We have an outdoor and travel brand that wants a folding GPS camera quadcopter under its own name, for people who have never flown one and want holiday pictures. It would be made under contract, 60,000 a year. It has to leave the factory for about 55 dollars with camera and battery, so that it can sell near 150. The brand pays for returns, so the owner should be able to change a broken propeller blade at home with a small screwdriver.

Folded, with the propellers still on, it must fit a 220 x 150 x 85 mm compartment in the brand's daypack. It should weigh under 400 g ready to fly, stay up for 24 minutes on a charge, and have full thrust of at least twice its weight. It carries nothing but its own camera. The picture is full HD. The horizon stays level while the aircraft banks up to 30 degrees, and the view tilts from 30 degrees up to straight down. It must hold its place outdoors, and indoors too, where there are no satellites. Pictures go on a normal microSD card (15 x 11 x 1 mm), changed without opening anything. People unfold it and swap the battery by hand, with no tools. Dry weather only, 0 to 40 °C.

The maker is a plastics moulder with a hand assembly line. Their moulds open straight and can have side slides, but no collapsing cores. The line works with screwdrivers and soldering irons, so don't count on automatic assembly.

**Design reasoning**

**What the numbers ask for**

I set the flying mass at 320 g, or 3.14 N, so each of four rotors carries 0.8 N in hover. Twice the weight means at least 1.6 N from each; I size for 1.9 N. That thrust on the longer arm, 123.5 mm from hinge to motor, gives the worst hinge load in flight: 1.9 N x 0.1235 m = 0.235 N m. A hard landing on one front leg can bring more, and has yet to be worked out. The daypack compartment sets the folded layout, and the 24 minutes set the rotors and the battery.

**Rotors sized for 24 minutes**

The propellers are 162 mm across, and I estimate 39 W in hover. Hover power goes roughly with one over the diameter, so 130 mm propellers would need about 49 W and empty the same battery in 20 minutes.

A rigid 162 mm propeller doesn't fit the bag. Laid along a folded front arm, it reaches 81 mm past the motor and makes the aircraft about 260 mm long. So each blade swings on its own post and spinning throws it out. At 8,600 rpm a blade of about 1.6 g, centred 39 mm out, pulls with 50 N (0.0016 kg x 0.039 m x 900² per s²). The posts belong to a hub cap of glass-filled nylon and sit in sockets of the hub, so they are held at both ends. The blades are plain nylon, in two hands.

The motors are bought 1503 outrunners of 2,100 KV. At 5 A they give 21.5 mN m and 1.9 N of thrust. Their continuous 12.5 mN m gives 1.1 N each, 4.4 N in all, against 3.14 N of weight.

**Four arms that stack**

If all the arms hinged at one height, they would lie side by side. That adds an arm's width, about 14 mm, to each side, and the folded width of 135 mm becomes some 163 mm. So the front arms hinge high, with their undersides 41.7 mm above the ground, and the rear arms hinge low, at 16.3 mm. The front arms fold back through 130° and the rear ones forward through 106°.

With an upright hinge, the top of the folded rear rotor would stand at 43 mm, above the underside of the front arm. Leaning the rear hinges 5.5° forward puts that motor about 9 mm lower when folded, and it passes under. The price of stacking is an order of folding: rear arms first.

**Hinges without play**

Ball bearings at four hand-turned joints would spend money for nothing. Each arm turns on a 4 mm steel axle, heat-set in the frame by a rolled knurl and screwed to the belly cover. With both ends held, neither plastic piece takes the moment alone. Even if the whole 0.235 N m bent the axle at its tapped end, the stress would be about 40 MPa.

A loose arm would rattle in flight. A bowed washer therefore presses each eye against a thrust pad with about 40 N. At some 7.2 mm from the axle, that holds 0.29 N m, more than the thrust asks. But a gap 0.07 mm wider, through moulding tolerance or creep, uses up that margin, so the washer must be matched to the widest gap before release. An acetal leaf on two pegs drops into a notch in the eye. With the washer's friction I expect 0.14 N m of hold, or 1.1 to 1.4 N at the motor. Solid stops on the frame and the belly end the travel.

**Shells that a straight-opening mould can make**

At 60,000 a year, moulding suits every shell, and ABS is cheap, tough and easy to weld and bond. General walls are 1.2 mm with 0.7° of draft; faces where mould halves shut on each other lean 3.5°. A closed tubular arm would need a core some 100 mm long, so each arm is a channel open underneath, with a screwed closing shell. The frame carries the hinges, boards and battery bay. The top cover and belly close it, and side slides form the lamp windows and the card slot.

Acetal goes where a piece must flex: detents and latches. Polycarbonate serves the lamp lenses, the light guide and the gimbal's plates; the foot pads are TPE. The axles are cold headed and the camera's hollow pivot is turned from brass.

**A camera on two axes**

A third gimbal axis means another motor, driver and arm. The aircraft can turn itself, so the cost aim settles on roll and pitch. Roll reaches 33° each way; pitch runs from 35° up to 100° down, all on solid stops. Each small direct motor gives 1.6 mN m continuously against an estimated unbalance of at most 0.4 mN m. Four silicone dampers carry the gimbal, in rows 23 mm apart on either side of its centre of mass. Two screws with wide washers catch it if a damper pulls out.

**A battery that is also the back**

A battery behind a door needs two skins over the cells. Here the pack's lid is the rear half of the aircraft's back. Two 2,200 mAh pouch cells in series hold 16.3 Wh. Four motors at 5 A and the electronics draw about 21 A, or 24 A from a full pack, within the cells' 33 A (15 C) and the 30 A fuse. The 25 A connector has only 1 A to spare on an estimate, and must give way to a larger one unless the measured current clears it. Two sprung side latches hold the pack, each with a 0.7 mm catch, and both are pressed to lift it out. It charges outside the aircraft.

**Boards, aerials and leads**

One control board under the top cover carries the processor, the four motor controllers and the GPS receiver. A bought optical-flow camera looks through the belly to hold position indoors. A bought video module writes the card and feeds 5 GHz aerials in the front legs.

Three motor leads run inside each arm and rise through a curved slot beside the hinge hub, so they stay in place as the arm turns. They are soldered to the control board from above, which suits a hand line.

**Building and repairing it**

The frame lies on its back. Axles, detents, arms, washers, the video module, the flow camera and the finished gimbal go in, then the belly closes with eight screws and four more into the axles. Turned over, it takes the control board, the soldering and the top cover. Propellers and pack come last.

Two M2 screws free a propeller from its motor, and two small screws under the hub free its blades. Changing an arm is workshop work: it means opening both covers and unsoldering leads.

**Check against the brief**

- Folded size: met, about 190 x 135 x 73 mm with the blades laid back, in a compartment of 220 x 150 x 85 mm. The taller pack for larger cells has 12 mm to grow.
- Under 400 g: open. The budget is 320 g, but the steel axles and stiff forks may bring it to about 350 g, and larger cells add to that. To be weighed with them.
- 24 minutes: missed at the likely weight, and the weakest point. 16.3 Wh / 39 W is 25 minutes at 320 g, and only to an empty pack. At 350 g the power rises by about 14%, which leaves 22 minutes. The pack needs larger cells before release, and the rest of the aircraft must get lighter to carry them: 24 minutes at 350 g take 17.8 Wh (39 W x 1.14 x 0.4 h), and the cells' added weight and a reserve for landing come on top, so their size has to be worked out. They cost money and a taller pack, and above 387 g the 7.6 N of thrust is less than twice the weight: 37 g more of these cells make 22.7 Wh, which at 52 W last 26 minutes and leave only two in reserve. The model doesn't have these changes yet: it still shows the 2,200 mAh cells, the pack at its present height and the other parts not yet lightened.
- Thrust twice the weight: open. 7.6 N is 2.4 times 320 g and 2.2 times 350 g, but larger cells bring it closer to twice; to be measured, and compared with the final weight. Full thrust is for short bursts.
- Full HD: met by the bought 1080p module.
- Level to 30° of bank, view from 30° up to straight down: the travel is met at 33°, 35° and 100°. Steadiness is to be tested.
- Holding position outdoors and indoors: sensors fitted, to be tested.
- microSD changed without opening: met for access, through a 12.4 x 2 mm slot in the belly's side for the 11 x 1 mm card. Seated, the card stands out only about 0.4 mm, so the video module needs a push-push holder.
- Unfolding and battery swap by hand: unfolding is met, at 1.1 to 1.4 N on the motor. The swap takes no tools, but the force of its latches and connector has to be worked out; forces to be tested.
- Blade change with a small screwdriver: met.
- 0 to 40 °C: to be tested, above all the ABS pods under hot motors.
- 60,000 a year, straight moulds: met. Hand assembly: met except for the battery pack, whose ultrasonic weld needs a machine of its own. Filling and welding the packs must go to a battery maker who has one, at a price that counts in the 55 dollars.
- 55 dollars: not costed; parts, labour and the larger cells have to be priced before release. The two-axis gimbal, plain hinges, ABS shells and single control board serve it.

design.py (build123d, millimetres) builds the pieces and their assembly, and ends with product, the parts list, where each made piece names the folder of its shop programs. Its other words: bodies: what moves as one, the first standing still; joins: how the copies of a body hold; joints: a tree, each at 0 in the pose drawn; stops: copies that meet at the end of a range; cables: drawn only; order: each copy with the way it comes from, and how far; show: about six seconds of the product at work; limbs: a latch, tab or flap that bends as part of its piece; yearly: how many are made in a year; spec: the ratings, loads, sizes and flows of such a product; drives: what moves each axis; tools: tool points with their payload; balances: it walks, flies, swims or balances. Part 1 of 3:

FILE: design.py
"""Folding GPS camera quadcopter: four folding arms, four outrunners with folding blades, a two-axis gimbal, a click-in pack.
The nose points to -y, the drone's left side to +x."""
import itertools
import math
from collections import namedtuple
from functools import cache

from build123d import *


WALL, DRAFT, SEAM, SHUT = 1.2, 0.7, 0.1, 3.5  # SHUT: the lean of faces on which the halves of a mould close
SIDES = (1, -1)  # left, right

# Thread-forming screws: diameter, pilot hole, clearance hole, room for the head, boss
Thread = namedtuple("Thread", "d pilot clear head boss")
SMALL, LARGE = Thread(1.6, 1.3, 1.8, 3.4, 3.6), Thread(2, 1.6, 2.2, 4.2, 4.2)

# ---- Skin. Plans are (x, y, corner radius) of the left half.
# y, crown z, crease x, crease z, valley x, valley z, step down to the shoulder, shoulder z
BACK = [(-58, 57, 22.6, 56.5, 27, 56.1, 0.1, 55.8), (-45, 60.3, 21.6, 59.6, 27, 58.5, 0.1, 57.9),
        (-30, 63.6, 20.3, 63, 26.5, 60.1, 0.15, 59.5), (-10, 67.5, 19, 66.9, 25.5, 61.9, 0.9, 60.8),
        (11, 70.2, 18, 69.6, 24.6, 62.2, 1.2, 60.9), (36, 71.3, 17.4, 70.7, 24.2, 61.3, 1.2, 59.8),
        (62, 69.8, 15.9, 69.3, 24.2, 61, 1.2, 59.5), (85, 66.7, 13.8, 66.2, 24.2, 60.2, 1.2, 58.7),
        (102, 63.4, 12, 62.9, 24.2, 59.1, 1.2, 57.6)]
SEAM_Y, TAIL_Y, HALF_WIDTH, HULL_Z = 11, 98.7, 24, 14  # the fuselage has its half width at HULL_Z
NOSE = [(22.5, -53.5, 12), (38.3, -43.2, 6), (39, 3, 4)]
HEAD = [*NOSE, (23.8, 24.4, 0), (22.2, 24.4, 0), (17.9, SEAM_Y, 0)]
TAIL = [(HALF_WIDTH, 92, 4), (15, TAIL_Y, 8)]
PACK = [(17.4, SEAM_Y - 0.3, 0), (21.8, 24.2, 0), (HALF_WIDTH, 24.2, 0), *TAIL]
BEVEL_Z, BEVEL = 56.8, 35
RIM_Z, DECK_Z, SHOULDER_Z, FLOOR_Z = 46.8, 46.3, 51.5, 34  # undersides of the skirt, the deck, the shoulders and the bay's floor
SKIRT = [(-70, RIM_Z), (-44, RIM_Z), (-19.1, 39.6), (-18.4, SHOULDER_Z), (40, SHOULDER_Z)]  # the cover's lower edge, (y, z)
CHEEK = [(0, SHOULDER_Z), (24.6, SHOULDER_Z), (24.8, 57.5), (41, 57), (46, 46.5), (82, 56.5), (110, 57.5)]  # seam of frame and pack, (y, z)
LAMP = [(21.8, 54.3, 0.4), (24.8, 50.6, 4), (28.5, 48.2, 2), (36.5, 48.2, 0.8), (36.5, 54.2, 0.8)]  # window, (x, z, radius)
BELLY_Z, CHINE_Z, BULKHEAD_Y = 10.3, 12, 9.5
# The belly's facets, each through three corners. The chin's two jowls run on from the nose's walls, beside the camera.
CHIN, CHIN_R, NOSE_CORNER, BILGE_END = (31, -30.8, 30.2), 2.4, (*NOSE[1][:2], 46.1), (23.7, 54, 18)
JOWL_FRONT, JOWL_SIDE = [CHIN, NOSE_CORNER, (*NOSE[0][:2], 46.2)], [CHIN, NOSE_CORNER, (38.6, -19.1, 38.8)]
RAMP = [CHIN, (0, -5.2, BELLY_Z), (20, -5.2, BELLY_Z)]
BILGE, RUN_OUT = [BILGE_END, (16.6, 0, BELLY_Z), (16.6, 63, BELLY_Z)], [BILGE_END, (16.6, 63, BELLY_Z), (23.7, 71.5, BELLY_Z)]
# The folded rear rotor lies behind the jowl and under the front hinge's seat
JOWL_REAR, HINGE_FLOOR = [(35.5, -21.8, 33.5), (30.2, -17.2, 33.5), (23.7, -14.4, 18)], [(38.4, 0, 38.4), (38.4, 9, 38.4), (23.7, 0, 33.1)]
CHIN_PLAN = [*NOSE[:2], (38.9, -0.5, 7), (22.5, 9.9, 0)]
CAMERA_BAY, BAY_SLOT = [(28.2, -60, 0), (28.2, -30, 4), (23, -16.6, 2)], [(17.3, 50, 0), (16.1, 31.6, 1), (11.3, 31.6, 1), (10.6, 20.2, 1)]  # the mount closes the slot in its back
BUTTON_Y, BUTTON = 37, [(0, -5.3, 1.5), (5.8, -3, 1.5), (4.3, 4.6, 1.5), (-4.3, 4.6, 1.5), (-5.8, -3, 1.5)]
LIGHTS, LIGHT_W = [(51, 2.6), (56.3, 4), (63, 5.4), (71.3, 7)], 1.6  # y and length of the four charge lights
LATCH_Y, LATCH_Z, LATCH_SIZE, LATCH_FACE = 56, 53.3, (8.6, 6), 24.5
PANEL, PANEL_DEPTH = [(11, 45), (49.5, 45), (57.5, 12), (11, 12)], 0.2  # sunk panel in each flank of the belly, (y, z)
PRY_Y, PRY_SIZE = -25.5, (2.4, 0.9)  # notch in the cover's lower edge

# ---- Arms. rows: (x of the front face, x of the rear face, front y, rear y, underside z, top z) along the left arm
Arm = namedtuple("Arm", "pivot tilt angle length eye height rows neck screws fold")  # height: the eye's; neck: how many rows have thicker walls
FRONT = Arm((32.5, -4, 41.7), 0, -41.5, 123.5, 6.4, 9.2,
            ((0, 0, -6.3, 6.3, 0, 9.2), (17, 26, -6.3, 7.3, 0, 9.2), (22, 33, -6.3, 9.4, 0, 11.8), (106, 106, -6.3, 8.2, 0, 14),
             (111.5, 111.5, -6.3, 7.8, 0, 8.6), (117, 117, -6.3, 7.6, 0, 8.6)), 2, ((13, 2), (96, 3)), 130)
# The rear hinge leans forward, so that the folded motor passes under the front arm
REAR = Arm((27, 85.5, 16.3), 5.5, 25, 99, 6.9, 8.7,
           ((0, 0, 0, 6.4, 0, 10.6), (6, 6, 0, 8.2, 0, 10.6), (12.3, 12.3, 0, 8.2, 0, 10.6), (19.6, 19.6, -0.4, 8.4, -3.3, 10.6),
            (81, 81, -3.3, 5.5, -3.3, 11.2), (87, 87, -6.2, 6.4, -4.3, 6.7), (92.5, 92.5, -9.4, 9.4, -4.3, 7.2)), 3, ((27, 4.1), (60, 2.5)), -106)
# Its eye is a cam, which falls away from the detent toward the folded stop: radius, offset and direction of the offset
CAM, EYE_BLEND = (6.65, 0.35, 125), 4
RELIEF_R, STEP, STEP_SLOPE = 7.6, [(14.3, 0), (4.2, 5)], 45  # its top is cut away round the knuckle, and up to a slanted step
POD_R, POD_H, POD_RECESS, POD_SCREWS = 11.75, 9, 2.5, [(1.2, 7.2), (1.2, -7.2)]
LID, LID_START, CUP_H, CUP_FLOOR, CUP_D = 1.1, 6, 2.2, 0.8, 5.1  # closing shell and its screw cups
NECK, MOTOR_PAD, LEG_RIM = 1.6, 2, 0.9  # side walls of eye and neck in walls, deck under a motor screw, the leg's rim in the pod
# Each arm turns on a steel axle that is heat-set in the frame and screwed to the belly. Its length above the eye's underside and in the belly
AXLE_D, AXLE_TOP, AXLE_FOOT, AXLE_PLAY, AXLE_THREAD, AXLE_BOSS, EYE_HUB, PIVOT_DRAFT = 4, 13.6, 1.3, 0.1, 4.4, 7, 6.2, 6
AXLE_KNURL, AXLE_LEAD, HINGE_SEAT = (9.4, 12.1), 15, 1.1  # ends of its diamond knurl (4.25 over the crests), angle of its tip, the belly's floor under it
# A bowed washer lifts each eye against the frame's thrust pad with 40 N, which holds 0.29 N m; full thrust asks 0.235, so the arms have no lost motion
PLAY, THRUST_PAD, PAD_R, WASHER_GAP, WASHER_T, WASHER_FREE = 0.2, 0.6, 7.8, 0.7, 0.3, 1.05
LEAD_SLOT, LEAD_R, LEAD_NOTCH = (4.9, 25), 4.15, (-6, 53)  # radius of the leads' slot in an eye and its angle beyond the fold, their radius, the frame's notch
LEAD_TURN = (0, 18)  # the middle of that slot in a front and in a rear eye
FORK_WALL, HINGE_RIB_Z, CROSS_RIB = 1.4, 56.2, (-17.2, 41.7)  # walls round the hinges, top of the ribs round a front axle; y and lower edge of the rib across the nose
KNUCKLE = [(19, 64, 0), (34.2, 82, 7), (34.2, 91.8, 7), (19, 91.8, 0)]
KNUCKLE_Z, KNUCKLE_LEAN, KNUCKLE_RIM = (24.3, 32), 8, 0.8  # between these heights its wall leans in, up to a rounded rim
COVE, FORK = [(66, 0.6), (94, 6.4)], [(20, 70.4), (45, 70.4), (45, 100), (27.8, 100), (20, 89.6)]  # y and size of the cove from its roof up into the flank; the fork's slot
JAW, JAW_FOOT = [(HALF_WIDTH, 69.8, 0), (34.4, 82.2, 7.2), (34.4, 93, 7.2), (22.65, 93, 0)], [(33.2, 80.8, 6.6), (33.2, 93, 7.2)]  # the jaw's end tapers to its foot
JAW_LIP, LIP_H = [(21, 70.7), (29.35, 70.7), (28.5, 76), (28.1, 77.2), (21, 77.2)], 1.7  # the lip on its front wall stops the folded arm
# The stop behind the open rear arm, in its plan: a heel from the jaw to the tail wall, its lip, the rib under it, and its tie to the axle's boss
HEEL = [(3, 0, 0), (6.2, 0, 0), (7, 2.2, 3), (12, 6.6, 2), (12, 11.2, 1.2), (-4.2, 12.6, 0), (-3, 5, 0)]
HEEL_LIP, HEEL_RIB = [(6, 8.2), (14, 8.2), (14, 13), (3, 13)], [(4, 1, 0), (5.8, 1, 0), (5.8, 10.8, 0.6), (4, 10.8, 0.6)]
HEEL_TIE = [(2, -1), (7, -1), (7, 5), (4, 5), (2, 2)]
HEEL_Z, HEEL_RIB_Z = 15, 12  # undersides of the heel and its rib
BUMPER = (84, 11, 5)  # x, y of the tip and height of the rib on which a folded front arm meets the fuselage
DETENT_SPAN, DETENT_H, DETENT_T, DETENT_GAP, PEG_D = 21, 4.6, (1.6, 0.9), 2.3, 2  # the leaf is thickest at its nose
DETENT_NOSE, NOTCH, DETENT_PRELOAD = 1.3, 0.6, 0.3  # with the washer's friction it holds 0.14 N m
LEG = [(0, 6.4, 3.4, 7.4), (-40.2, 7, 2.4, 6.2)]  # z, x of the middle, half thickness, half chord
GATE_FLAT = 0.5  # on the leg's rim, for what is left of its gate
PAD_H, POD_PAD, POD_PAD_X = 1.5, (6, 1.5), 4.5  # folded, it stands on a pad under each rear pod

# ---- Rotors. Motor 1503: stator 15 x 3, three M2 on a 12 circle below, two M2 and the 2 mm shaft on top
BELL_D, BELL_Z, BELL_TOP, STATOR_D, STATOR_Z, STATOR_H, MOTOR_PCD, SHAFT_D = 20.5, 2.3, 15.2, 15, 5.5, 3, 12, 2
BEARING_Z, BEARING_SIZE = (0.3, 9.2), (2, 5, 2.3)
HUB_SCREW, BLADE_PIVOT, HUB_H, HUB_SEAT, ROOT_D, ROOT_H, CAP_W, CAP_H, PIN_D = 6.8, 6.5, 4.2, 1.3, 8, 2.8, 9.2, 2.4, 3.6
BLADE_PLAY, HUB_PAD = 0.1, 1.8  # over and under a blade's root, and under the head of a hub screw
HUB_SPIGOT, HUB_FIT = 0.7, 0.04  # the cap's posts sink into the hub, and the hub onto the shaft, with this play
# x from the pivot, y of the leading and the trailing edge, their z, thickness
BLADE = [(2.4, 2.9, -2.9, 0, 0, 2.4), (6, 4.4, -3.6, 0.4, -0.3, 2.3), (10.5, 7.2, -6.3, 1.5, -2.3, 1.9), (15, 10, -10.3, 2.7, -4.5, 1.7),
         (25, 9.8, -11, 2.6, -4.4, 1.6), (45, 9.1, -7.8, 2.1, -2.2, 1.4), (68, 8.2, -4, 1.5, -0.5, 1.1),
         (72, 7.6, -3.5, 1.4, -0.4, 1.05), (74.5, 5, -3.1, 1.1, -0.3, 1)]
BLADE_CORNER, EDGE = 3, 0.5  # the row at the leading edge's corner; land of both edges
ROTOR_ANGLE = {"front left": 45, "front right": 135, "rear left": 120, "rear right": 63.5}

# ---- Gimbal, about the point where its axes cross
GIMBAL = (0, -43, 22.5)
BARREL_R, BARREL_X, CHEEK_X, CAP_X, LENS_Y, LENS_D, BEZEL_D, GLASS_D = 10.8, 13.3, 13.6, 22, -15.5, 17, 14, 13
BRIDGE_Y, YOKE_Y, YOKE_Z, YOKE_WEB, LEAD_X = 11.3, 18.3, 8.5, 12.9, 18
SERVO_D, SERVO_H, SPIGOT_D, SPIGOT_FLAT, SPIGOT_H, EARS = 14, 5.6, 4, 1.3, 4.2, [(6.2, 6.8), (-6.2, 6.8)]
ROLL, PITCH, STOP_R = 33, (-35, 100), 12.3  # both axes end on stops, at which the controller finds its zero; the barrel's two lugs
VENTS, VENT_SIZE = [s * x for s in SIDES for x in (2.3, 5, 7.7, 10.4)], (1.2, 4)  # cooling slots in the barrel's top
PITCH_X, MOUNT_Y, SHELF_Z, MOUNT_Z, DAMPER_H = 15, YOKE_Y + SERVO_H, 10.5, 17.4, 4
# What hangs on the dampers has its centre of mass at y = 8, midway between their rows; two catches end its travel after GIVE
DAMPERS, CATCHES, GIVE = [(s * x, y) for s in SIDES for x, y in ((3.4, -3), (11.5, 20))], [(0, 7.5), (0, 19)], 1
TONGUE_X, TONGUE_Y, TONGUE_RIB, CATCH_WASHER = 6.3, (-6.3, 16.6), 1.5, (2.7, 8, 0.8)  # the narrow part of mount and base, over the barrel
BASE_Z, BASE_SCREWS, BASE_TOP_SCREW, BASE_PEGS = MOUNT_Z + WALL + DAMPER_H, [(s * 18, 20) for s in SIDES], (0, 2.2), [(s * 6, 22) for s in SIDES]
CAMERA_SCREWS, SENSOR_Y, HUB_X = [(9.6, 5), (-9.2, -6.9)], 2.5, 10.5
GIMBAL_BOARD, GIMBAL_BOARD_AT, GIMBAL_BOARD_HOLES = (29, 17.5, 0.8), (0, 39, 5.5), [(12, 0.5), (-12, 0.5)]
MOTOR_SOCKET, LINK_SOCKET, SOCKET_H = (5.6, -5.3), (5.2, 5.3), 4.3  # on the gimbal board
# The pivot's bore passes the camera's plugs: the widest is 5.7 over its corners
PIVOT_RING, PIVOT_X, PIN_BORE, PIN_HEAD, KNURL_D, SLEEVE_BORE = (8, 12, 3.5), -18.4, 6.2, (9.2, 0.7), 7.6, 5
PIN_SHANK, PIN_LENGTH = -PIVOT_X - BARREL_X, -PIVOT_X - HUB_X

# ---- Inside the body
BOARD, BOARD_AT, BOARD_HOLES = (46, 52, 1), (0, -19, 51), [(s * 19.5, y) for s in SIDES for y in (-22.5, 23)]
BOARD_CORNER, CORNER, LAMP_CORNER = 4, 2, 0.5  # the control board's rear corners clear the front detents' posts
PAD_Y, PHASE_PITCH, FRONT_PAD_X, FRONT_PAD_Y, REAR_PAD_X = 5, 2.2, 21.3, -15, 12.8  # where leads are soldered, all from above
SUPPLY_PAD_X, SUPPLY_PAD_Y, RISER_Y = 1.9, -2.7, 7.95  # the leads from the belly rise behind the board's edge
SOCKET_AT, LAMP_SOCKET, LAMP_LEAD, ANTENNA_SOCKET = (4.6, 2.9), (19.3, -34), (1.7, 5), (-3, -41.8)
CELL_LEAD_X, CELL_PAD_Y, OUT_PAD_Y = 7.5, 23, 75.5
GPS_Y, GPS_SIZE, STRIP, STRIP_Y = -17.5, 16, (38, 0.3, 7), -50.4  # the handset's antenna stands across the nose, ahead of all copper
DECK_FRONT = -51.7  # the deck's front edge stands clear of the cover, for what is left of its gate
COVER_SCREWS, SHOULDER_SCREWS, SHOULDER_TIP = [(s * 25.7, -34) for s in SIDES], [(s * 31, -17) for s in SIDES], 42.6
FRONT_TOWERS, FRONT_TOWER_Z, SPIGOT_DEPTH = [(s * 19.8, 4.3) for s in SIDES], 40.2, 1
TOWERS, FEET, TOWER_Z, FOOT_H = [(s * 17, 58) for s in SIDES], [(s * 8.5, 92) for s in SIDES], 28, 1.5
LAMP_BOARD, LAMP_AT, LAMP_ANGLE = (11, 6.5, 1), (27.3, -44.3), 33
VIDEO, VIDEO_AT, VIDEO_HOLES = (42, 28, 1), (0, 32, 27), [(s * 17.5, y) for s in SIDES for y in (-11, 11)]
FLOW_Y, FLOW_Z, FLOW_HOLES = 62, 17, [(7, 0), (-7, 0)]
PLUG_Y, PLUG_Z, PLUG_SIZE, PLUG_HOLES = 85.5, 30, (11, 5.4), [(9.5, 0), (-9.5, 0)]
CELL, CELL_Y, TRAY_Z, TRAY_TOP, TRAY_X = (34, 62, 10.2), 49.5, 35.3, 58.5, 21.3
GAUGE, GAUGE_AT, GAUGE_HOLES = (28, 65, 0.8), (0, 45.3, 61.5), [(0, -17.3), (-9.5, 28)]
CHARGE_SOCKET, CHARGE_Y, GUARD, GUARD_CORNER = (8.25, 4.25), 13.6, (33, 60, 0.5), 3  # size and mouth of the charging socket, a 4-way JST GH; the film on the cells
CHARGE_NOTCH = CHARGE_SOCKET[0] / 2 + 0.5
SWITCH_H, SWITCH_TRAVEL, BUTTON_Z, BUTTON_H = 2.5, 0.3, 68.7, 2.2  # the button lies 0.3 under the crown
LATCH_X, LATCH_T, LATCH_SLANT, LATCH_ROOT, LEAF_Z, HOOK_Y, HOOK_Z = 18.4, 1.6, 1.1, (-27, -15), (45.5, 56.5), (1, 4.4), 44
LEDGE_X, LEDGE_Z, CATCH, WELL_X, TONGUE = 21.35, HOOK_Z + 0.3, 0.7, (17.25, 18.1), (0.55, 0.9)  # WELL_X: the wall between a latch and the cells
RAIL_Y, RAIL, GUIDE_Y, GUIDE_Z = 34, (2.6, 0.95), 80, (52, 56)  # a rail on each side of the pack, near its latch, guides it fore and aft


# ================================================================ sketches and plain features
def both(half):
    """A plan that is the same on both sides."""
    return [*half, *[(-x, y, r) for x, y, r in reversed(half)]]


def box_plan(x0, x1, y0, y1, r=0):
    return [(x0, y0, r), (x1, y0, r), (x1, y1, r), (x0, y1, r)]


def flipped(points, side):
    return [(side * x, *rest) for x, *rest in points]


def outline(points, inset=0.0):
    """A face through corners (x, y, radius), with its edges moved in by inset."""
    points = [(*p, 0)[:3] for p in points]
    if sum(a[0] * b[1] - b[0] * a[1] for a, b in zip(points, points[1:] + points[:1])) < 0:
        points = points[::-1]
    corners = []
    for a, b, c in zip(points[-1:] + points[:-1], points, points[1:] + points[:1]):
        come, go = (Vector(b[:2]) - Vector(a[:2])).normalized(), (Vector(c[:2]) - Vector(b[:2])).normalized()
        at = Vector(b[:2]) + Vector(0, 0, 1).cross(come + go) * (inset / (1 + come.dot(go)))
        turn = math.atan2(come.cross(go).Z, come.dot(go))
        r = max(b[2] - math.copysign(1, turn) * inset, 0.25) if b[2] else 0
        run = r * abs(math.tan(turn / 2))
        corners.append((at - come * run, at + (go - come).normalized() * r * (1 / math.cos(turn / 2) - 1), at + go * run, r))
    edges = []
    for (start, middle, end, r), following in zip(corners, corners[1:] + corners[:1]):
        if r:
            edges.append(Edge.make_three_point_arc(start, middle, end))
        edges.append(Edge.make_line(end, following[0]))
    return Face(Wire(edges))


def lean(height, draft=DRAFT):
    return abs(height) * math.tan(math.radians(draft))


def prism(points, z0, z1, draft=DRAFT, inset=0.0, plane=Plane.XY):
    """The outline at z0, drawn to z1, where it is narrower by its draft."""
    ends = [plane.offset(z) * outline(points, i).outer_wire() for z, i in ((z0, inset), (z1, inset + lean(z1 - z0, draft)))]
    return Solid.make_loft(ends, ruled=True)


def block(x0, x1, y0, y1, z0, z1):
    return Solid.make_box(abs(x1 - x0), abs(y1 - y0), abs(z1 - z0), Plane((min(x0, x1), min(y0, y1), min(z0, z1))))


def post(d, z0, z1, at=(0, 0), draft=DRAFT, plane=Plane.XY):
    """A boss or a core pin of diameter d at z0, narrower at z1."""
    foot = Plane(plane.from_local_coords((*at, z0)), x_dir=plane.x_dir, z_dir=plane.z_dir * math.copysign(1, z1 - z0))
    if not draft:
        return Solid.make_cylinder(d / 2, abs(z1 - z0), foot)
    return Solid.make_cone(d / 2, d / 2 - lean(z1 - z0, draft), abs(z1 - z0), foot)


def pin(d, z0, z1, at=(0, 0), plane=Plane.XY):
    return post(d, z0, z1, at, 0, plane)


def boss(thread, tip, root, at, plane=Plane.XY):
    """A screw boss that widens from its tip to its root."""
    return post(thread.boss, tip, root, at, -1.2, plane)


def pilot(thread, mouth, floor, at, plane=Plane.XY, draft=0):
    """The pilot hole of a screw boss, with a lead-in."""
    way = math.copysign(0.25, floor - mouth)
    return post(thread.pilot + lean(floor - mouth, draft), mouth, floor, at, draft, plane).fuse(post(thread.pilot + 0.7, mouth - way * 0.4, mouth + way * 1.2, at, 45, plane))


def below(profile, drop=0.0, x=(-70, 70)):
    """All that lies under a side view's line of (y, z)."""
    line = [(y, z - drop) for y, z in profile]
    return prism([*line, (line[-1][0], -30), (line[0][0], -30)], *x, 0, plane=Plane.YZ)


def polar(r, angle, at=(0, 0)):
    return at[0] + r * math.cos(math.radians(angle)), at[1] + r * math.sin(math.radians(angle))


def sector(r0, r1, start, end, z0, z1):
    """A piece of a ring about z."""
    fan = prism([(0, 0), *(polar(3 * r1, start + (end - start) * t / 3) for t in range(4))], z0, z1, 0)
    return (pin(2 * r1, z0, z1) & fan).cut(pin(2 * r0, z0, z1))


def rib(a, b, z0, z1, thickness=WALL, draft=DRAFT):
    """An upright rib from a to b in plan, thinner at z1."""
    across = Vector(0, 0, 1).cross(Vector(b) - Vector(a)).normalized() * thickness / 2
    return prism([tuple(p)[:2] for p in (Vector(a) - across, Vector(b) - across, Vector(b) + across, Vector(a) + across)], z0, z1, draft)


def beyond(corners, inset=0.0):
    """All that lies under a sloping facet through three corners; inset moves the facet up."""
    a, b, c = (Vector(corner) for corner in corners)
    normal = (b - a).cross(c - a).normalized()
    normal *= -math.copysign(1, normal.Z)
    facet = Plane(a - normal * inset, z_dir=normal)
    return Solid.make_box(400, 400, 200, facet.shift_origin(facet.from_local_coords((-200, -200, 0))))


def rounded(shape, radius=WALL / 2, end=0, axis=Axis.Z):
    """The shape with the edges of its lowest (0) or highest (-1) face rounded."""
    return shape.fillet(radius, shape.faces().sort_by(axis)[end].edges())


def eased(shape, where, turn=55, radius=WALL / 2, hollow=False):
    """The shape with those of its corners (or hollows) rounded that turn by more than so many degrees, and whose middle lies where asked."""
    solid, edges = shape.solid(), []
    faces = [(face, face.edges()) for face in solid.faces()]
    for edge in solid.edges().filter_by(lambda edge: where(edge.center())):
        normals = [face.normal_at(edge @ 0.5) for face, border in faces if edge in border]
        if normals[0].get_angle(normals[-1]) > turn and solid.is_inside(edge @ 0.5 + (normals[0] - normals[-1]).normalized() * 0.02) == hollow:
            edges.append(edge)
    return solid.fillet(radius, edges)


def handed(shape, side):
    return shape if side > 0 else shape.mirror(Plane.YZ)


def paired(shape):
    return [handed(shape, side) for side in SIDES]


def cut(*tools):
    add(list(tools), mode=Mode.SUBTRACT)


ALONG_Y = Plane(origin=(0, 0, 0), x_dir=(1, 0, 0), z_dir=(0, -1, 0))  # sketches in (x, z); heights run toward the nose


# ================================================================ skin
@cache
def back(depth=0.0):
    """All that lies under the sculpted back: crown, creases, hollow flanks and shoulders; depth gives a surface below it."""
    sections = []
    for y, crown, xc, zc, xv, zv, step, shoulder in BACK:
        slope = math.atan2(zc - zv, xv - xc)
        xc, zc, crown, shoulder = xc - depth * slope * 0.8, zc - depth, crown - depth, shoulder - depth
        xv, zv = (xv - depth * 0.3, zv - depth - step) if depth else (xv, zv)
        hollow = ((xc + xv) / 2 - 0.17 * (zc - zv) * math.sin(slope), (zc + zv) / 2 - 0.24 * (zc - zv) * math.cos(slope) - 0.02)
        rest = [(xv, zv), *([] if depth else [(xv + 0.15 + step * 0.2, zv - step)]), (45, shoulder - 0.4), (45, 25)]
        edges = [Edge.make_three_point_arc((-xc, y, zc), (0, y, crown), (xc, y, zc)), Edge.make_line((45, y, 25), (-45, y, 25))]
        for s in SIDES:
            edges.append(Edge.make_three_point_arc((s * xc, y, zc), (s * hollow[0], y, hollow[1]), (s * xv, y, zv)))
            edges += [Edge.make_line((s * a[0], y, a[1]), (s * b[0], y, b[1])) for a, b in zip(rest, rest[1:])]
        sections.append(Wire(edges))
    return Solid.make_loft(sections)


def head(z0, z1, inset=0.0, plan=HEAD):
    """The nose's upright walls."""
    return prism(both(plan), z0, z1, inset=inset + math.copysign(lean(z0 - 38), z0 - 38))


def hull(half, z0, z1, inset=0.0):
    """The fuselage's upright walls."""
    return prism(both(half), z0, z1, inset=inset + math.copysign(lean(z0 - HULL_Z), z0 - HULL_Z))


HEAD_ROOM = [*NOSE, (25.5, 22, 0), (21.4, 22, 0), (17.9, SEAM_Y, 0)]
SHOULDERS = [*NOSE, (16.7, 34.4, 0)]


def bevel(inset=0.0):
    """What the bevel along the nose and the shoulders takes off."""
    keep = prism(both([(x, y, r and r + 3) for x, y, r in SHOULDERS]), BEVEL_Z - 2, BEVEL_Z + 7, BEVEL, inset - 1.5)
    return block(-50, 50, -70, 40, BEVEL_Z - 1.5, BEVEL_Z + 6.9).cut(keep, block(-23.7, 23.7, -20, 45, 40, 80))


@cache
def cover_room(depth=WALL):
    return Part() + (head(30, 75, depth, HEAD_ROOM) & back(depth)) - bevel(depth * 1.1)


def lamp_window(side, inset=0.0, reach=(42, 70)):
    return prism(flipped(LAMP, side), *reach, -DRAFT, inset, ALONG_Y)


def pry_notches():
    (y0, z0), (y1, z1), (w, h) = SKIRT[1], SKIRT[2], PRY_SIZE
    top = z0 + (z1 - z0) * (PRY_Y - y0) / (y1 - y0) + h
    return [prism(box_plan(s * 36, s * 40, PRY_Y - w / 2, PRY_Y + w / 2), top, 38, -3) for s in SIDES]


@cache
def make_top_cover():
    with BuildPart() as cover:
        add(head(38, 75))
        add(back(), mode=Mode.INTERSECT)
        cut(bevel(), eased(cover_room(), lambda at: abs(at.X) < NOSE[0][0] and at.Y > COVER_SCREWS[0][1] and at.Z > FLOOR_Z), below(SKIRT))
        for at in COVER_SCREWS:
            add(boss(LARGE, DECK_Z + WALL, 59, at))
            cut(pilot(LARGE, DECK_Z + WALL, 56.5, at, draft=0.5))
        cut(*[lamp_window(s) for s in SIDES], *pry_notches())
    return cover.part


@cache
def make_lamp_lens(side=1):
    with BuildPart() as lens:
        add(lamp_window(1, SEAM) & head(44, 57))
        cut(head(43, 58, WALL + 0.02))
        add((lamp_window(1, -0.7) & head(DECK_Z + WALL + 0.05, 57, WALL + 0.02)).cut(head(43, 58, WALL + 1.05)))  # flange
    return lens.part if side > 0 else mirror(lens.part, Plane.YZ)


# ================================================================ arms
def hinge(arm, side=1):
    """Where an arm's own frame lies: z along its hinge, x toward its motor."""
    x, y, z = arm.pivot
    return Pos(side * x, y, z) * Rot(X=arm.tilt) * Rot(Z=heading(arm, side))


def heading(arm, side):
    return arm.angle if side > 0 else 180 - arm.angle


def underside(arm):
    return arm.rows[-1][4]


def seat(arm, side=1):
    """The motor's seat in the arm's frame; it is level when the arm is open."""
    turn = heading(arm, side)
    return Pos(arm.length, 0, underside(arm) + POD_H) * Rot(Z=-turn) * Rot(X=-arm.tilt) * Rot(Z=turn) * Pos(0, 0, -POD_RECESS)


def on_seat(arm, z):
    """All that lies above a plane parallel to the motor's seat."""
    return block(-20, 20, -20, 20, z, 30).moved(seat(arm))


def beam(arm, inset=0.0, under=0.0, plate=None):
    """The arm's beam, lofted through its rows; inset gives the room in it, plate a sheet of that thickness along its underside."""
    sections = []
    for n, (front, rear, y0, y1, z0, z1) in enumerate(arm.rows):
        wall = inset * (NECK if n < arm.neck else 1)
        y0, y1, top, edge = y0 + wall, y1 - wall, z0 + plate if plate else z1 - inset, 0.2 if plate else 0.8 - inset / 3
        low, slant = z0 - under, lean(top - edge - z0, 1)
        corners = [(y0 - lean(under, 1), low), (y0 + slant, top - edge), (y0 + slant + edge, top),
                   (y1 - slant - edge, top), (y1 - slant, top - edge), (y1 + lean(under, 1), low)]
        sections.append(Wire.make_polygon([(front + (rear - front) * (y - y0 + wall) / (y1 - y0 + 2 * wall), y, z) for y, z in corners]))
    return Solid.make_loft(sections, ruled=True)


def eye(arm, inset=0.0, under=0.0):
    """The eye at an arm's root; inset gives the room in it. The rear one is blended into the beam's front face."""
    wall, top = inset * NECK - lean(under, 1), arm.height - inset * 1.04
    if not arm.tilt:
        return post(2 * (arm.eye - wall), -under, top, draft=1)
    (r, offset, direction), (x, _, y, *_) = (arm.eye - wall, 0, 0) if inset else CAM, arm.rows[2]
    centre, blend, front = Vector(polar(offset, direction)), EYE_BLEND + wall, y + wall
    pivot = Vector(centre.X + math.sqrt((r + blend) ** 2 - (front - blend - centre.Y) ** 2), front - blend)
    touch, inside = centre + (pivot - centre).normalized() * r, Vector(polar(r, 40)) + centre
    with BuildPart() as root:
        with BuildSketch(Plane.XY.offset(-under)):
            with BuildLine():
                ThreePointArc(inside, centre - Vector(r, 0), touch)
                RadiusArc(touch, (pivot.X, front), blend)
                Polyline((pivot.X, front), (x - 0.5, front), (x - 0.5, inside.Y), inside)
            make_face()
        extrude(amount=top + under, taper=1)
    return root.part


def relief(inset=0.0):
    """What is cut from a rear arm's top: at the root, so that it turns round the knuckle and folds past its front wall; at the end, down to the pod's rim."""
    z, (front, rear) = REAR.height - inset, (Vector(*corner, REAR.height) for corner in STEP)
    up = Vector(0, 0, 1).cross(front - rear).normalized() + Vector(0, 0, lean(1, STEP_SLOPE))
    step = block(0, 30, -9, 12, z, 14).cut(beyond((front, rear, rear + up), -inset))
    end = on_seat(REAR, POD_RECESS - inset) & prism(box_plan(REAR.rows[-2][0] + 0.1, REAR.length + 15, -15, 15), 2, 14, -1, -inset)
    return [post(2 * (RELIEF_R + inset), z, 14, draft=-KNUCKLE_LEAN), block(-1, rear.X + inset, -9, 12, z, 14), step, end]


@cache
def arm_room(arm, inset=WALL):
    pod, low = (arm.length, 0), underside(arm)
    with BuildPart() as room:
        add([beam(arm, inset, 4), eye(arm, inset, 4), post(2 * (POD_R - inset + lean(4, 1)), low - 4, low + POD_H, pod, 1)])
        cut(post(2 * (POD_R - WALL + inset) - 0.4, low + 3, low + 25, pod, -1) & on_seat(arm, -inset), *(relief(inset) if arm.tilt else []))
    return room.part


def detent_angle(arm):
    """Where the detent presses, in the body's plan."""
    return 193 if arm.tilt else 180


def lid_screws(arm):
    """(x, y, z of the underside) of the screws along the closing shell."""
    return [(x, y, [row for row in arm.rows if row[0] <= x][-1][4]) for x, y in arm.screws]


def pod_screws(arm):
    return [(arm.length + x, y, underside(arm)) for x, y in POD_SCREWS]


def motor_holes():
    return [(p.position.X, p.position.Y) for p in PolarLocations(MOTOR_PCD / 2, 3).local_locations]


def on_deck(arm, at):
    """Where a point of the motor's foot lies in the arm's plan."""
    return tuple((seat(arm) * Pos(*at, -MOTOR_PAD / 2)).position)[:2]


def arm_openings(arm):
    """Holes through the pod's deck: motor screws, shaft end, leads, and the pilots of the pod's cap."""
    low = underside(arm)
    return [*(pin(d, low + 3, low + POD_H, on_deck(arm, at)) for at, d in [*((at, 2.3) for at in motor_holes()), ((0, 0), 5)]),
            prism(box_plan(arm.length - 9.6, arm.length - 6.4, -2.2, 2.2, 1), low + 3, low + POD_H, 0),
            *(pilot(SMALL, z + CUP_H, z + POD_H, (x, y)) for x, y, z in pod_screws(arm))]


def lead_slot(arm):
    """The slot in an eye's roof in which the leads stay as the arm turns"""
    top, half, middle = arm.height, abs(arm.fold) / 2 + LEAD_SLOT[1], LEAD_TURN[arm is REAR]
    return sector(EYE_HUB / 2 + 0.15, LEAD_SLOT[0], middle - half, middle + half, top - WALL - 0.4, top + 1)


@cache
def make_arm(arm, side=1):
    if side < 0:
        return mirror(make_arm(arm), Plane.XZ)
    pod, low, top = (arm.length, 0), underside(arm), arm.height
    with BuildPart() as shell:
        add([beam(arm), eye(arm), post(2 * POD_R, low, low + POD_H + 2, pod, 1).cut(on_seat(arm, POD_RECESS))])
        if arm.tilt:
            cut(*relief())
        cut(arm_room(arm), post(BELL_D + 0.7, low + POD_H - POD_RECESS - 1, low + 20, pod, -1) & on_seat(arm, 0))
        for x, y, z in lid_screws(arm):  # bosses, each tied to the rear wall
            roof = z + 15
            add(boss(SMALL, z + CUP_H, roof, (x, y)).fuse(prism(box_plan(x - 0.6, x + 0.6, y, 9), z + CUP_H, roof, -DRAFT)) & beam(arm, WALL / 2))
            cut(pilot(SMALL, z + CUP_H, z + 7, (x, y)))
        under_deck = [*(boss(SMALL, z + CUP_H, z + POD_H, (x, y)) for x, y, z in pod_screws(arm)),
                      *(pin(4.4, low, low + POD_H, on_deck(arm, at)) & on_seat(arm, -MOTOR_PAD) for at in motor_holes())]
        add([shape.cut(on_seat(arm, -WALL / 2)) for shape in under_deck])  # bosses of the pod's cap, pads for the motor screws
        cut(*arm_openings(arm))
        if not arm.tilt:
            x, tip, height = BUMPER
            add(prism(box_plan(x - 0.8, x + 0.8, tip - 3.2, tip, 0.4), 0, height))
        # a hub through the whole eye, tied to its wall
        add([post(EYE_HUB, 0, top - WALL / 2, draft=-0.5), *(rib(polar(2.5, a), polar(arm.eye - 1, a), top - WALL / 2, 0, WALL, 0.5) for a in (110, 180, 250))])
        bore = AXLE_D + AXLE_PLAY
        cut(post(bore, top, 0, draft=-0.5), post(bore + 0.9, -0.1, 0.6, draft=45), post(bore + 0.8, top + 0.1, top - 0.6, draft=45))
        cut(lead_slot(arm))
        for fold in [0] if arm.tilt else [0, arm.fold]:  # notches for the detent
            at = Vector(arm.eye + DETENT_NOSE - NOTCH, 0).rotate(Axis.Z, detent_angle(arm) - arm.angle - fold)
            cut(pin(2 * DETENT_NOSE, -1, top + 1, (at.X, at.Y)).rotate(Axis(at, at.cross(Vector(0, 0, 1))), 1))
    return shell.part


def cups(screws):
    """Screw cups of a closing shell, on the piece being built."""
    for x, y, z in screws:
        add(post(CUP_D, z + LID / 2, z + CUP_H, (x, y)))
        cut(pin(SMALL.head, z - 1, z + CUP_H - CUP_FLOOR, (x, y)), pin(SMALL.clear, z, z + CUP_H, (x, y)))


@cache
def make_arm_lid(arm, side=1):
    if side < 0:
        return mirror(make_arm_lid(arm), Plane.XZ)
    pod, low, inset = (arm.length, 0), underside(arm), WALL + SEAM
    with BuildPart() as lid:
        add(beam(arm, inset, plate=LID))
        cut(prism(box_plan(-1, LID_START, -8, 8), -1, 2, -DRAFT))
        if arm.tilt:
            add(post(2 * (POD_R - inset), low, low + LID, pod, 1))
            cups(pod_screws(arm))
        else:
            cut(pin(2 * (POD_R - WALL), -1, 2, pod))
        cups(lid_screws(arm))
    return lid.part


def leg_form(inset=0.0, over=0.0):
    (z0, x0, a0, b0), (z1, x1, a1, b1) = LEG
    rows = [(z0 + t * (z1 - z0), x0 + t * (x1 - x0), a0 + t * (a1 - a0), b0 + t * (b1 - b0)) for t in (over / z1, 1 - over / z1)]
    return Solid.make_loft([Pos(x, 0, z) * outline(box_plan(-a, a, -b, b, a - 0.1), inset).outer_wire() for z, x, a, b in rows], ruled=True)


@cache
def make_leg():
    r, top = POD_R - WALL - SEAM, POD_H - POD_RECESS - WALL - SEAM
    with BuildPart() as leg:
        add([post(2 * r, 0, top, draft=1), leg_form()])  # the rim fills the pod and takes the landing up to its deck
        bore = post(2 * (r - LEG_RIM), top, LEG[1][0] - 1, draft=0.5)
        cut(bore & block(-r, r, -r, r, LID, top), bore & leg_form(1, 2), prism(box_plan(-12, -5, -3.3, 3.3), LID, top, -DRAFT))
        cut(block(-12, GATE_FLAT - r, -4, 4, 0, top))
        cups([(x, y, 0) for x, y in POD_SCREWS])
    return leg.part


@cache
def make_foot_pad():
    _, _, a, b = LEG[1]
    with BuildPart() as pad:
        add(prism(box_plan(-a, a, -b, b, a - 0.1), 0, -PAD_H, 12))
        add(prism(box_plan(-a, a, -b, b, a - 0.1), 0, 3.5, 0, inset=0.8))  # plug, 0.4 thicker than the leg's bore
        chamfer(pad.edges().group_by(Axis.Z)[-1], 0.6)
    return pad.part


def detent_place(arm, side):
    """x points from the leaf to the hinge."""
    x, y, z = arm.pivot
    turn = detent_angle(arm) if side > 0 else 180 - detent_angle(arm)
    return Pos(side * x, y - lean(DETENT_H / 2 + 0.3, arm.tilt), z - 0.2 + 0.5 * bool(arm.tilt)) * Rot(Z=turn + 180) * Pos(-arm.eye - DETENT_GAP, 0, 0)


def detent_pegs(arm):
    return [tuple((detent_place(arm, side) * Pos(0, end * DETENT_SPAN / 2)).position) for side in SIDES for end in SIDES]


def detent_lead_in():
    """The eye comes from below and pushes the nose aside."""
    tip = DETENT_GAP + NOTCH + DETENT_PRELOAD
    return prism([(tip - 0.8, -0.1), (tip + 0.1, -0.1), (tip + 0.1, 1.4)], -2, 2, 0, plane=ALONG_Y)


@cache
def make_detent():
    """A leaf on two pegs, whose nose drops into the notches of the arm's eye."""
    ends = [(0, s * DETENT_SPAN / 2) for s in SIDES]
    tip, half, (thick, thin) = DETENT_GAP + NOTCH + DETENT_PRELOAD, DETENT_NOSE, DETENT_T
    nose = [(-0.3, -half), (tip, -half, half - 0.05), (tip, half, half - 0.05), (-0.3, half)]
    eye = DETENT_SPAN / 2 - 1.5
    with BuildPart() as leaf:
        add(prism(both([(thin / 2, -eye, 0), (thick / 2, -half - 0.2, 0), (thick / 2, half + 0.2, 0), (thin / 2, eye, 0)]), 0, DETENT_H, 0.5))
        add([prism(nose, 0, DETENT_H, 0.5), *(post(PEG_D + 1.8, 0, DETENT_H, at, 0.5) for at in ends)])
        cut(detent_lead_in(), *[pin(PEG_D + SEAM, 0, DETENT_H, at) for at in ends])
    return leaf.part


def make_spring_washer():
    """Drawn nearly as flat as it sits; free, it is WASHER_FREE high."""
    r, bow = 5.5, WASHER_GAP + 0.1 - WASHER_T
    with BuildPart() as washer:
        with BuildSketch(Plane.XZ):
            with BuildLine():
                for z in (0, WASHER_T):
                    ThreePointArc((-r, z), (0, z + bow), (r, z))
                for x in (-r, r):
                    Line((x, 0), (x, WASHER_T))
            make_face()
        extrude(amount=r, both=True)
        Cylinder(r - 0.05, 2, mode=Mode.INTERSECT)
        Hole(AXLE_D / 2 + 0.1)
    return washer.part


def axle_profile():
    """(r, z), with z = 0 at the eye's underside."""
    r, foot, top = AXLE_D / 2, -WASHER_GAP - AXLE_FOOT, AXLE_KNURL[1]
    return [(0, foot), (r - 0.3, foot), (r, foot + 0.3), (r, top), (r - lean(AXLE_TOP - top, AXLE_LEAD), AXLE_TOP), (0, AXLE_TOP)]


def make_axle():
    """The frame's plastic flows into the knurl as the axle is set, hot, to a gauge."""
    foot = -WASHER_GAP - AXLE_FOOT
    with BuildPart() as axle:
        with BuildSketch(Plane.XZ):
            Polygon(*axle_profile(), align=None)
        revolve(axis=Axis.Z)
        cut(pin(2, foot, foot + AXLE_THREAD), pin(1.6, foot, foot + AXLE_THREAD + 1.2), post(1.6, foot + AXLE_THREAD + 1.2, foot + AXLE_THREAD + 1.65, draft=59))  # M2
    return axle.part


# ================================================================ frame and belly
def rear_plane(z, ys=(67, 120)):
    """(y, z) points of a plane square to the rear hinges, z above the eye's underside."""
    _, y0, z0 = REAR.pivot
    tilt = math.radians(REAR.tilt)
    return [(y, z0 + z / math.cos(tilt) + (y - y0) * math.tan(tilt)) for y in ys]


WAIST = [(-18.8, 41.5), (BULKHEAD_Y - 0.5, 41.5), (BULKHEAD_Y, 33.5), (63, 31.5), *rear_plane(-0.1)]  # seam of frame and belly, (y, z)
BELLY_RIM = [(y + math.copysign(SEAM, -y) * (-20 < y < 10), z - 0.05) for y, z in (*SKIRT[:3], *WAIST)]
BAY_RIM = [(y, z - 0.05) for y, z in ((-70, DECK_Z), (-18.7, DECK_Z), (-18.3, WAIST[0][1]), (0, WAIST[0][1]))]  # the walls of the camera's bay rise to the deck
BAY = [(HALF_WIDTH, SEAM_Y - 1.9, 3), *TAIL]
SWEEP = [(25.6, -6.4), (50.8, -28.6), (50.8, 17.2), (23.5, 17.2), (23.5, 7.5), (25.6, 3.5)]  # the front arm's room; its first edge is the stop


def arm_sweep(side):
    outboard = [(SWEEP[0][0], -40), (60, -40), (60, 25), (SWEEP[3][0], 25), *SWEEP[4:]]
    return prism(flipped(SWEEP, side), SHOULDER_Z, 33, -SHUT, -0.01) & prism(flipped(outboard, side), SHOULDER_Z, 33, -DRAFT)


def under_rear_plane(z):
    return below(rear_plane(z, (55, 110)))


def cove(inset=0.0):
    """All that lies under the left knuckle's roof, which sweeps up into the flank."""
    sections, x, z = [], HALF_WIDTH - 0.45, KNUCKLE_Z[1]
    for y, size in COVE:
        arc = [(px, y, pz) for px, pz in (polar(size + inset, angle, (x + size, z + size)) for angle in (180, 225, 270))]
        rest = [arc[2], (45, y, z - inset), (45, y, 0), (15, y, 0), (15, y, z + size), arc[0]]
        sections.append(Wire([Edge.make_three_point_arc(*arc), *(Edge.make_line(a, b) for a, b in zip(rest, rest[1:]))]))
    return Solid.make_loft(sections, ruled=True)


@cache
def knuckle(side, inset=0.0, z0=12):
    """The fork's upper half; inset gives the room in it."""
    z = KNUCKLE_Z[0]
    walls = prism(KNUCKLE, z, z0, -DRAFT, inset).fuse(prism(KNUCKLE, z, FLOOR_Z if inset else 41, KNUCKLE_LEAN, inset))
    form = walls & cove(inset)
    if radius := {0: KNUCKLE_RIM, FORK_WALL: KNUCKLE_RIM / 2}.get(inset):
        leaning = [edge for face in form.faces() if 0.1 < face.normal_at().Z < 0.18 for edge in face.edges()]
        form = form.fillet(radius, [edge for edge in leaning if edge.bounding_box().min.Z > KNUCKLE_Z[1] - inset - 0.1 and edge.center().X > HALF_WIDTH - inset])
    return handed(form, side)


def fork_slot(side):
    """The rear arm's room in its fork."""
    return prism(flipped(FORK, side), 12, 30, SHUT) & under_rear_plane(REAR.height + THRUST_PAD)


def under_floor():
    """The room under the bay's floor and the deck."""
    rooms = prism(both([(HALF_WIDTH, 0, 0), *TAIL]), FLOOR_Z, 5, -DRAFT, inset=1.7), prism(box_plan(-30, 30, -10, BULKHEAD_Y), DECK_Z, 5, -DRAFT)
    return [rounded(room, end=-1) for room in rooms]


def deck_openings():
    """Vents, screw holes, room for the gimbal's dampers and pegs, and the slot for the leads."""
    z = DECK_Z - 1, DECK_Z + 2
    vents = [prism(box_plan(s * 8, s * 16, y - 1, y + 1, 0.9), *z, 0) for s in SIDES for y in (-39, -34.5, -30)]
    (x, y), holes = spot(DAMPERS, GIMBAL)[0], [(LARGE.clear, COVER_SCREWS), (5.2, spot(DAMPERS[1::2], GIMBAL)), (PEG_D + SEAM, spot(BASE_PEGS, GIMBAL)),
                                               (SMALL.clear, spot([BASE_TOP_SCREW], GIMBAL))]
    return [*vents, *(pin(d, *z, at) for d, places in holes for at in places), prism(box_plan(-x - 2.6, x + 2.6, y - 2.6, y + 2.6, 2.5), *z, 0),
            prism(box_plan(-16, 16, RISER_Y - 3.4, RISER_Y + 1, 1), *z, 0)]


def ledge_window(side):
    window = prism(box_plan(side * (LEDGE_X - 0.3), side * 30, LATCH_Y - 4.7, LATCH_Y + 4.7), LEDGE_Z, FLOOR_Z - 1, -SHUT)
    return window & prism(box_plan(0, side * (LEDGE_X + CATCH + 0.15), 0, TAIL_Y), LEDGE_Z, FLOOR_Z - 1, -DRAFT)


def plug_window(z0, z1, room=0.2):
    w, d = PLUG_SIZE
    return prism(box_plan(-w / 2, w / 2, PLUG_Y - d / 2, PLUG_Y + d / 2, 1), z0, z1, 0, -room)


def spot(points, origin):
    return [(origin[0] + x, origin[1] + y) for x, y in points]


def lamp_place(side):
    return Pos(side * LAMP_AT[0], LAMP_AT[1], DECK_Z + WALL) * Rot(Z=side * LAMP_ANGLE)


def frame_bosses():
    """Thread, place, and the z of tip, root and pilot hole's floor."""
    under_deck, under_bay = DECK_Z + 0.5, FLOOR_Z + 0.5
    return [*((SMALL, at, BOARD_AT[2], under_deck, DECK_Z + 0.2 * (at[1] > 0)) for at in spot(BOARD_HOLES, BOARD_AT)),
            *((LARGE, at, SHOULDER_TIP, under_deck, 48.4) for at in SHOULDER_SCREWS),
            *((LARGE, at, FRONT_TOWER_Z, under_deck, FRONT_TOWER_Z + 5.3) for at in FRONT_TOWERS),
            *((LARGE, at, TOWER_Z, under_bay, FLOOR_Z + 0.2) for at in TOWERS + FEET),
            *((SMALL, at, PLUG_Z, under_bay, FLOOR_Z + 0.3) for at in spot(PLUG_HOLES, (0, PLUG_Y))),
            *((SMALL, at, VIDEO_AT[2] + VIDEO[2], under_bay, FLOOR_Z) for at in spot(VIDEO_HOLES, VIDEO_AT)),
            *((SMALL._replace(boss=LARGE.boss), at, FLOW_Z + 0.8, under_bay, FLOW_Z + 5) for at in spot(FLOW_HOLES, (0, FLOW_Y)))]


def boss_cores():
    """The flow camera's tall bosses are cored from the bay."""
    return [post(2.4, FLOOR_Z + WALL, FLOW_Z + 7, at, 1) for at in spot(FLOW_HOLES, (0, FLOW_Y))]

def axle_socket(arm, side):
    """Tight on the knurl, as for any heat-set insert. Where the hinge leans, only the front wall is drawn out, so that it leaves the mould."""
    r, top, rims = (AXLE_D - 0.08) / 2, AXLE_KNURL[1], []
    for z in (top, arm.height - 0.1):
        wide = r + lean(top - z, 0.5)
        halves = ((1, wide), (-1, -wide - lean(top - z, arm.tilt)))
        rims.append(Wire([Edge.make_three_point_arc((s * wide, 0, z), (0, y, z), (-s * wide, 0, z)) for s, y in halves]))
    socket = Solid.make_loft(rims, ruled=True).fuse(post(2 * r, top, AXLE_TOP + 0.2, draft=AXLE_LEAD))
    return socket.moved(hinge(arm, side) * Rot(Z=-heading(arm, side)))


def lead_notch(side):
    """The front arm's leads rise outboard of its axle, where they weaken nothing."""
    x, y, z = FRONT.pivot
    return handed(Pos(x, y, z) * sector(AXLE_BOSS / 2 + 0.05, PAD_R + 2, *LEAD_NOTCH, FRONT.height - 1, AXLE_TOP + 3), side)


def front_bearing(side, inside):
    """Thrust pad, the axle's boss, and the ribs that lead its moment into the deck and the bay's wall."""
    x, y, z = FRONT.pivot
    at, root = (side * x, y), SHOULDER_Z + WALL / 2
    wall = flipped([(33, -13.5), (25.1, -6.55), (25.1, 3.3), (23.1, 8)], side)
    ribs = [*(rib(a, b, root, HINGE_RIB_Z, FORK_WALL) for a, b in zip(wall, wall[1:])), *(rib(at, end, root, HINGE_RIB_Z, FORK_WALL) for end in wall[:3])]
    corners = [post(1.8, root, HINGE_RIB_Z, end) for end in wall[:3]]
    pad = post(2 * PAD_R, root, z + FRONT.height, at, 3) & inside
    return [pad, post(AXLE_BOSS, root, z + AXLE_TOP + 0.2 + WALL, at), *ribs, *corners]


def rear_bearing(side):
    """The axle's boss and its ribs under the knuckle's roof, and the thrust pad on the knuckle's rim."""
    x, y, z = REAR.pivot
    top, at, place = REAR.height, (x, y - 1), hinge(REAR)
    under = lambda height: block(-20, 20, -20, 20, -5, height).moved(place)
    stem = post(AXLE_BOSS - 0.2, z + top - 1, 38, at, -DRAFT).cut(under(top))
    ribs = [rib(at, polar(12, a, at), 38, z + top - 1, FORK_WALL).cut(under(top + THRUST_PAD + 0.2)) for a in (REAR.angle + 10, 105)]
    pad = knuckle(1).cut(knuckle(1, 1.5 * WALL, 11)) & sector(4, PAD_R + 2, -15, 55, top, top + 8).moved(place)
    return [handed(shape, side) for shape in (*(s & knuckle(1, WALL / 2) for s in (stem, *ribs)), pad)]


def rail(side, room=0.0, top=TRAY_TOP):
    """A rail on the pack's tray; with room, its groove in the bay."""
    w, h = RAIL
    plan = box_plan(side * (TRAY_X - 0.8), side * (TRAY_X + h), RAIL_Y - w / 2, RAIL_Y + w / 2)
    return prism(plan, top, TRAY_Z - room, 0.5, -room - lean(top - GUIDE_Z[1], 0.5))


def pack_guides():
    """Ribs that centre the pack in its bay: a pair beside each rail, and one that also backs the wall that stops the folded front arm."""
    room, ribs = prism(both(TRAY), TRAY_TOP, FLOOR_Z, inset=-PLAY), []
    for y, half, top in ((RAIL_Y, RAIL[0] / 2 + 1.3, GUIDE_Z[1]), (GUIDE_Y, 0.7, GUIDE_Z[0])):
        lead_in = prism(both(TRAY), top - 3, top + 1, -20)
        ribs += [prism(box_plan(s * 20, s * 22.8, y - half, y + half), FLOOR_Z + WALL / 2, top, 0.5).cut(room, lead_in) for s in SIDES]
    return ribs


def rail_groove(side):
    w = RAIL[0]
    mouth = prism(box_plan(side * (TRAY_X - 0.8), side * (TRAY_X + 0.5), RAIL_Y - w / 2, RAIL_Y + w / 2), GUIDE_Z[1] - 2, GUIDE_Z[1] + 0.1, -15)
    return rail(side, 0.1, 60).fuse(mouth)


def detent_posts():
    """The detents' pegs; the rear ones hang from ribs on the side and tail walls."""
    walls, posts = hull([(HALF_WIDTH, 0, 0), *TAIL], 5, 40, 0.9), []
    for x, y, z in detent_pegs(REAR):
        toward = Pos(x, y) * Rot(Z=90 - math.copysign(140, x) * (y < REAR.pivot[1]))
        posts.append(prism(box_plan(-1.3, 9, -1.1, 1.1, 0.9), z + DETENT_H + PLAY, FLOOR_Z + 0.5, -0.5, -0.1).moved(toward) & walls)
    posts += [post(3, DECK_Z, SHOULDER_Z + 0.5, (x, y), -DRAFT) for x, y, _ in detent_pegs(FRONT) if y > FRONT.pivot[1]]
    for x, y, z in detent_pegs(FRONT) + detent_pegs(REAR):
        posts.append(pin(PEG_D, z + 1, z + DETENT_H + 0.6, (x, y)).fuse(post(PEG_D, z + 1, z + 0.4, (x, y), 30)))
    return posts


@cache
def make_frame():
    deck_top, shoulder_top, bay = DECK_Z + WALL, SHOULDER_Z + FORK_WALL, rounded(prism(both(BAY), 60, FLOOR_Z + WALL, inset=1.85))
    with BuildPart() as frame:
        # fuselage with the battery bay, and the rear forks
        add(hull([(HALF_WIDTH, BULKHEAD_Y - 0.8, 0), *TAIL], 12, 60))
        add(below(CHEEK, SEAM), mode=Mode.INTERSECT)
        add([knuckle(s) for s in SIDES])
        cut(bay, *under_floor(), *[knuckle(s, FORK_WALL, 11) for s in SIDES])
        cut(below(WAIST[1:], x=(-50, 50)))
        # deck under the top cover, raised over the front hinges
        inside = head(DECK_Z, shoulder_top, WALL + 0.15, [*NOSE, (28.4, 18, 0)])
        add(inside & block(-50, 50, DECK_FRONT, BULKHEAD_Y + 0.5, DECK_Z, deck_top))
        add([(prism(flipped(SWEEP, s), shoulder_top, DECK_Z, -DRAFT, -FORK_WALL) & inside).cut(bay) for s in SIDES])
        cut(*[arm_sweep(s) for s in SIDES])
        cut(*[fork_slot(s) for s in SIDES])
        # bearings of the four hinges, and a rib across the nose between the front ones
        for s in SIDES:
            add([*front_bearing(s, head(DECK_Z, 58, WALL + 0.2, [*NOSE, (28.4, 18, 0)])), *rear_bearing(s)])
            cut(lead_notch(s), axle_socket(FRONT, s), axle_socket(REAR, s))
        (y, z), x = CROSS_RIB, SHOULDER_SCREWS[0][0]
        add([*detent_posts(), rib((0.8 - x, y), (x - 0.8, y), DECK_Z + 0.5, z + 2.1, WALL + 0.3), rib((-21.5, y), (21.5, y), DECK_Z + 0.5, z, WALL + 0.2)])
        # screw bosses
        add([*(boss(thread, tip, root, at) for thread, at, tip, root, _ in frame_bosses()), *(post(LARGE.boss, deck_top - 0.5, 49.4, at) for at in SHOULDER_SCREWS),
             *(post(SMALL.boss, deck_top - 0.5, DECK_Z + 3.2, at) for at in spot(BASE_SCREWS, GIMBAL))])
        cut(*[pilot(thread, tip, floor, at, draft=DRAFT) for thread, at, tip, _, floor in frame_bosses()], *[pilot(SMALL, DECK_Z, DECK_Z + 4, at) for at in spot(BASE_SCREWS, GIMBAL)])
        cut(*boss_cores(), *deck_openings(), plug_window(FLOOR_Z - 1, FLOOR_Z + 2))
        add(prism(box_plan(-STRIP[0] / 2, STRIP[0] / 2, STRIP_Y - 1.25, STRIP_Y), deck_top - 0.5, deck_top + STRIP[2], 0.5))  # the antenna's wall
        # slotted posts for the lamp boards, the pack's guides, and ledges for its hooks
        w, _, t = LAMP_BOARD
        slot = block(-w / 2 - 0.15, w / 2 + 0.15, -t / 2 - SEAM, t / 2 + SEAM, 0, 4)
        add([prism(box_plan(end * (w / 2 - 1), end * (w / 2 + 1.1), -t / 2 - 1.1, t / 2 + 1.1, 0.4), -0.3, 3).cut(slot).moved(lamp_place(s)) for s in SIDES for end in SIDES])
        ledge = [(LEDGE_X, LEDGE_Z), (LEDGE_X, LEDGE_Z + 1.1), (22.7, LEDGE_Z + 3.1), (22.7, LEDGE_Z)]
        add([*pack_guides(), *(prism(flipped(ledge, s), -LATCH_Y - 4.4, -LATCH_Y + 4.4, 0, plane=ALONG_Y) for s in SIDES)])
        cut(*[ledge_window(s) for s in SIDES], *[rail_groove(s) for s in SIDES])
    return frame.part


BELLY = [(HALF_WIDTH, -30, 0), *JAW, TAIL[1]]


def chin_facets(inset=0.0):
    """All that lies above the ramp, the jowls' faces and the bilges, which run out toward the jaws."""
    under = lambda facet: beyond(facet, inset)
    with BuildPart() as form:
        add(block(-60, 60, -58, 80, 5, 49))
        cut(under(RAMP), *[shape for facet in (JOWL_FRONT, JOWL_SIDE, BILGE) for shape in paired(under(facet))])
        sloping = [face for face in form.faces() if -0.95 < face.normal_at().Z < -0.05]
        fillet([edge for edge in form.edges() if abs(edge.center().X) > 1 and sum(edge in face.edges() for face in sloping) == 2], CHIN_R - inset)
        add(block(-40, 40, 50, 105, 5, 48).cut(*paired(under(RUN_OUT))))
    return form.part


@cache
def tub(inset=0.0):
    """The belly's outer form, with its chin and the rear forks' jaws; inset gives the room in it."""
    chine, top, jaw_z, foot = CHINE_Z + inset * 0.4, DECK_Z + 1, REAR.pivot[2] + 2, [*BELLY[:2], *JAW_FOOT, *BELLY[4:]]
    sections = [Pos(0, 0, z) * outline(both(plan), inset + 0.38 - lean(z - chine) + bevel).outer_wire()
                for plan, z, bevel in ((foot, BELLY_Z + inset, chine - BELLY_Z - inset), (foot, chine, 0), (BELLY, jaw_z, 0), (BELLY, top, 0))]
    with BuildPart() as form:
        add(prism(both(CHIN_PLAN), top, CHINE_Z + 2, inset=inset + 0.02))
        cut(*paired(beyond(JOWL_REAR, inset) & beyond(HINGE_FLOOR, inset)))
        add(Solid.make_loft(sections, ruled=True))
        add(chin_facets(inset), mode=Mode.INTERSECT)
    return form.part


def camera_bay(wall=0.0):
    """The camera's room between the jowls."""
    return prism(both(CAMERA_BAY), RIM_Z, BELLY_Z, -1, -wall)


def bay_slot():
    return prism(both(BAY_SLOT), 8, 19, 0, plane=ALONG_Y)


def belly_room(inset):
    return tub(inset).cut(camera_bay(inset))


def under_rim():
    """All that lies under the belly's upper edge: it rises into the rear arms' stops, and drops under the deck and the front hinges' washers."""
    x, _, z = FRONT.pivot
    lips = [*paired(prism(JAW_LIP, 14.5, 20, SHUT) & under_rear_plane(LIP_H)), *paired(under_rear_arm(HEEL_LIP, 16.9, 20.2, SHUT))]
    deck, washer = prism(both(NOSE), BAY_RIM[0][1], RIM_Z + 1, -SHUT, WALL + SEAM), prism(box_plan(x - 5.8, 75, -21, 12), z - WASHER_GAP, z + 1, -SHUT)
    return below(BELLY_RIM).fuse(*lips).cut(deck, *paired(washer))


def under_rear_arm(plan, z0, z1, draft=DRAFT):
    return prism(plan, z0, z1, draft).moved(Pos(REAR.pivot[:2]) * Rot(Z=REAR.angle))


def belly_openings():
    vents = [prism(box_plan(s * 3, s * 12, y - 0.8, y + 0.8, 0.7), BELLY_Z - 1, BELLY_Z + 2, 0) for s in SIDES for y in range(8, 50, 5)]
    return [*vents, pin(7, BELLY_Z - 1, BELLY_Z + 2, (0, FLOW_Y))]


def card_slot():
    return prism(box_plan(VIDEO_AT[1] - 6.2, VIDEO_AT[1] + 6.2, VIDEO_AT[2] - 1.9, VIDEO_AT[2] + 0.1, 0.5), -40, -21.5, 0, plane=Plane.YZ)
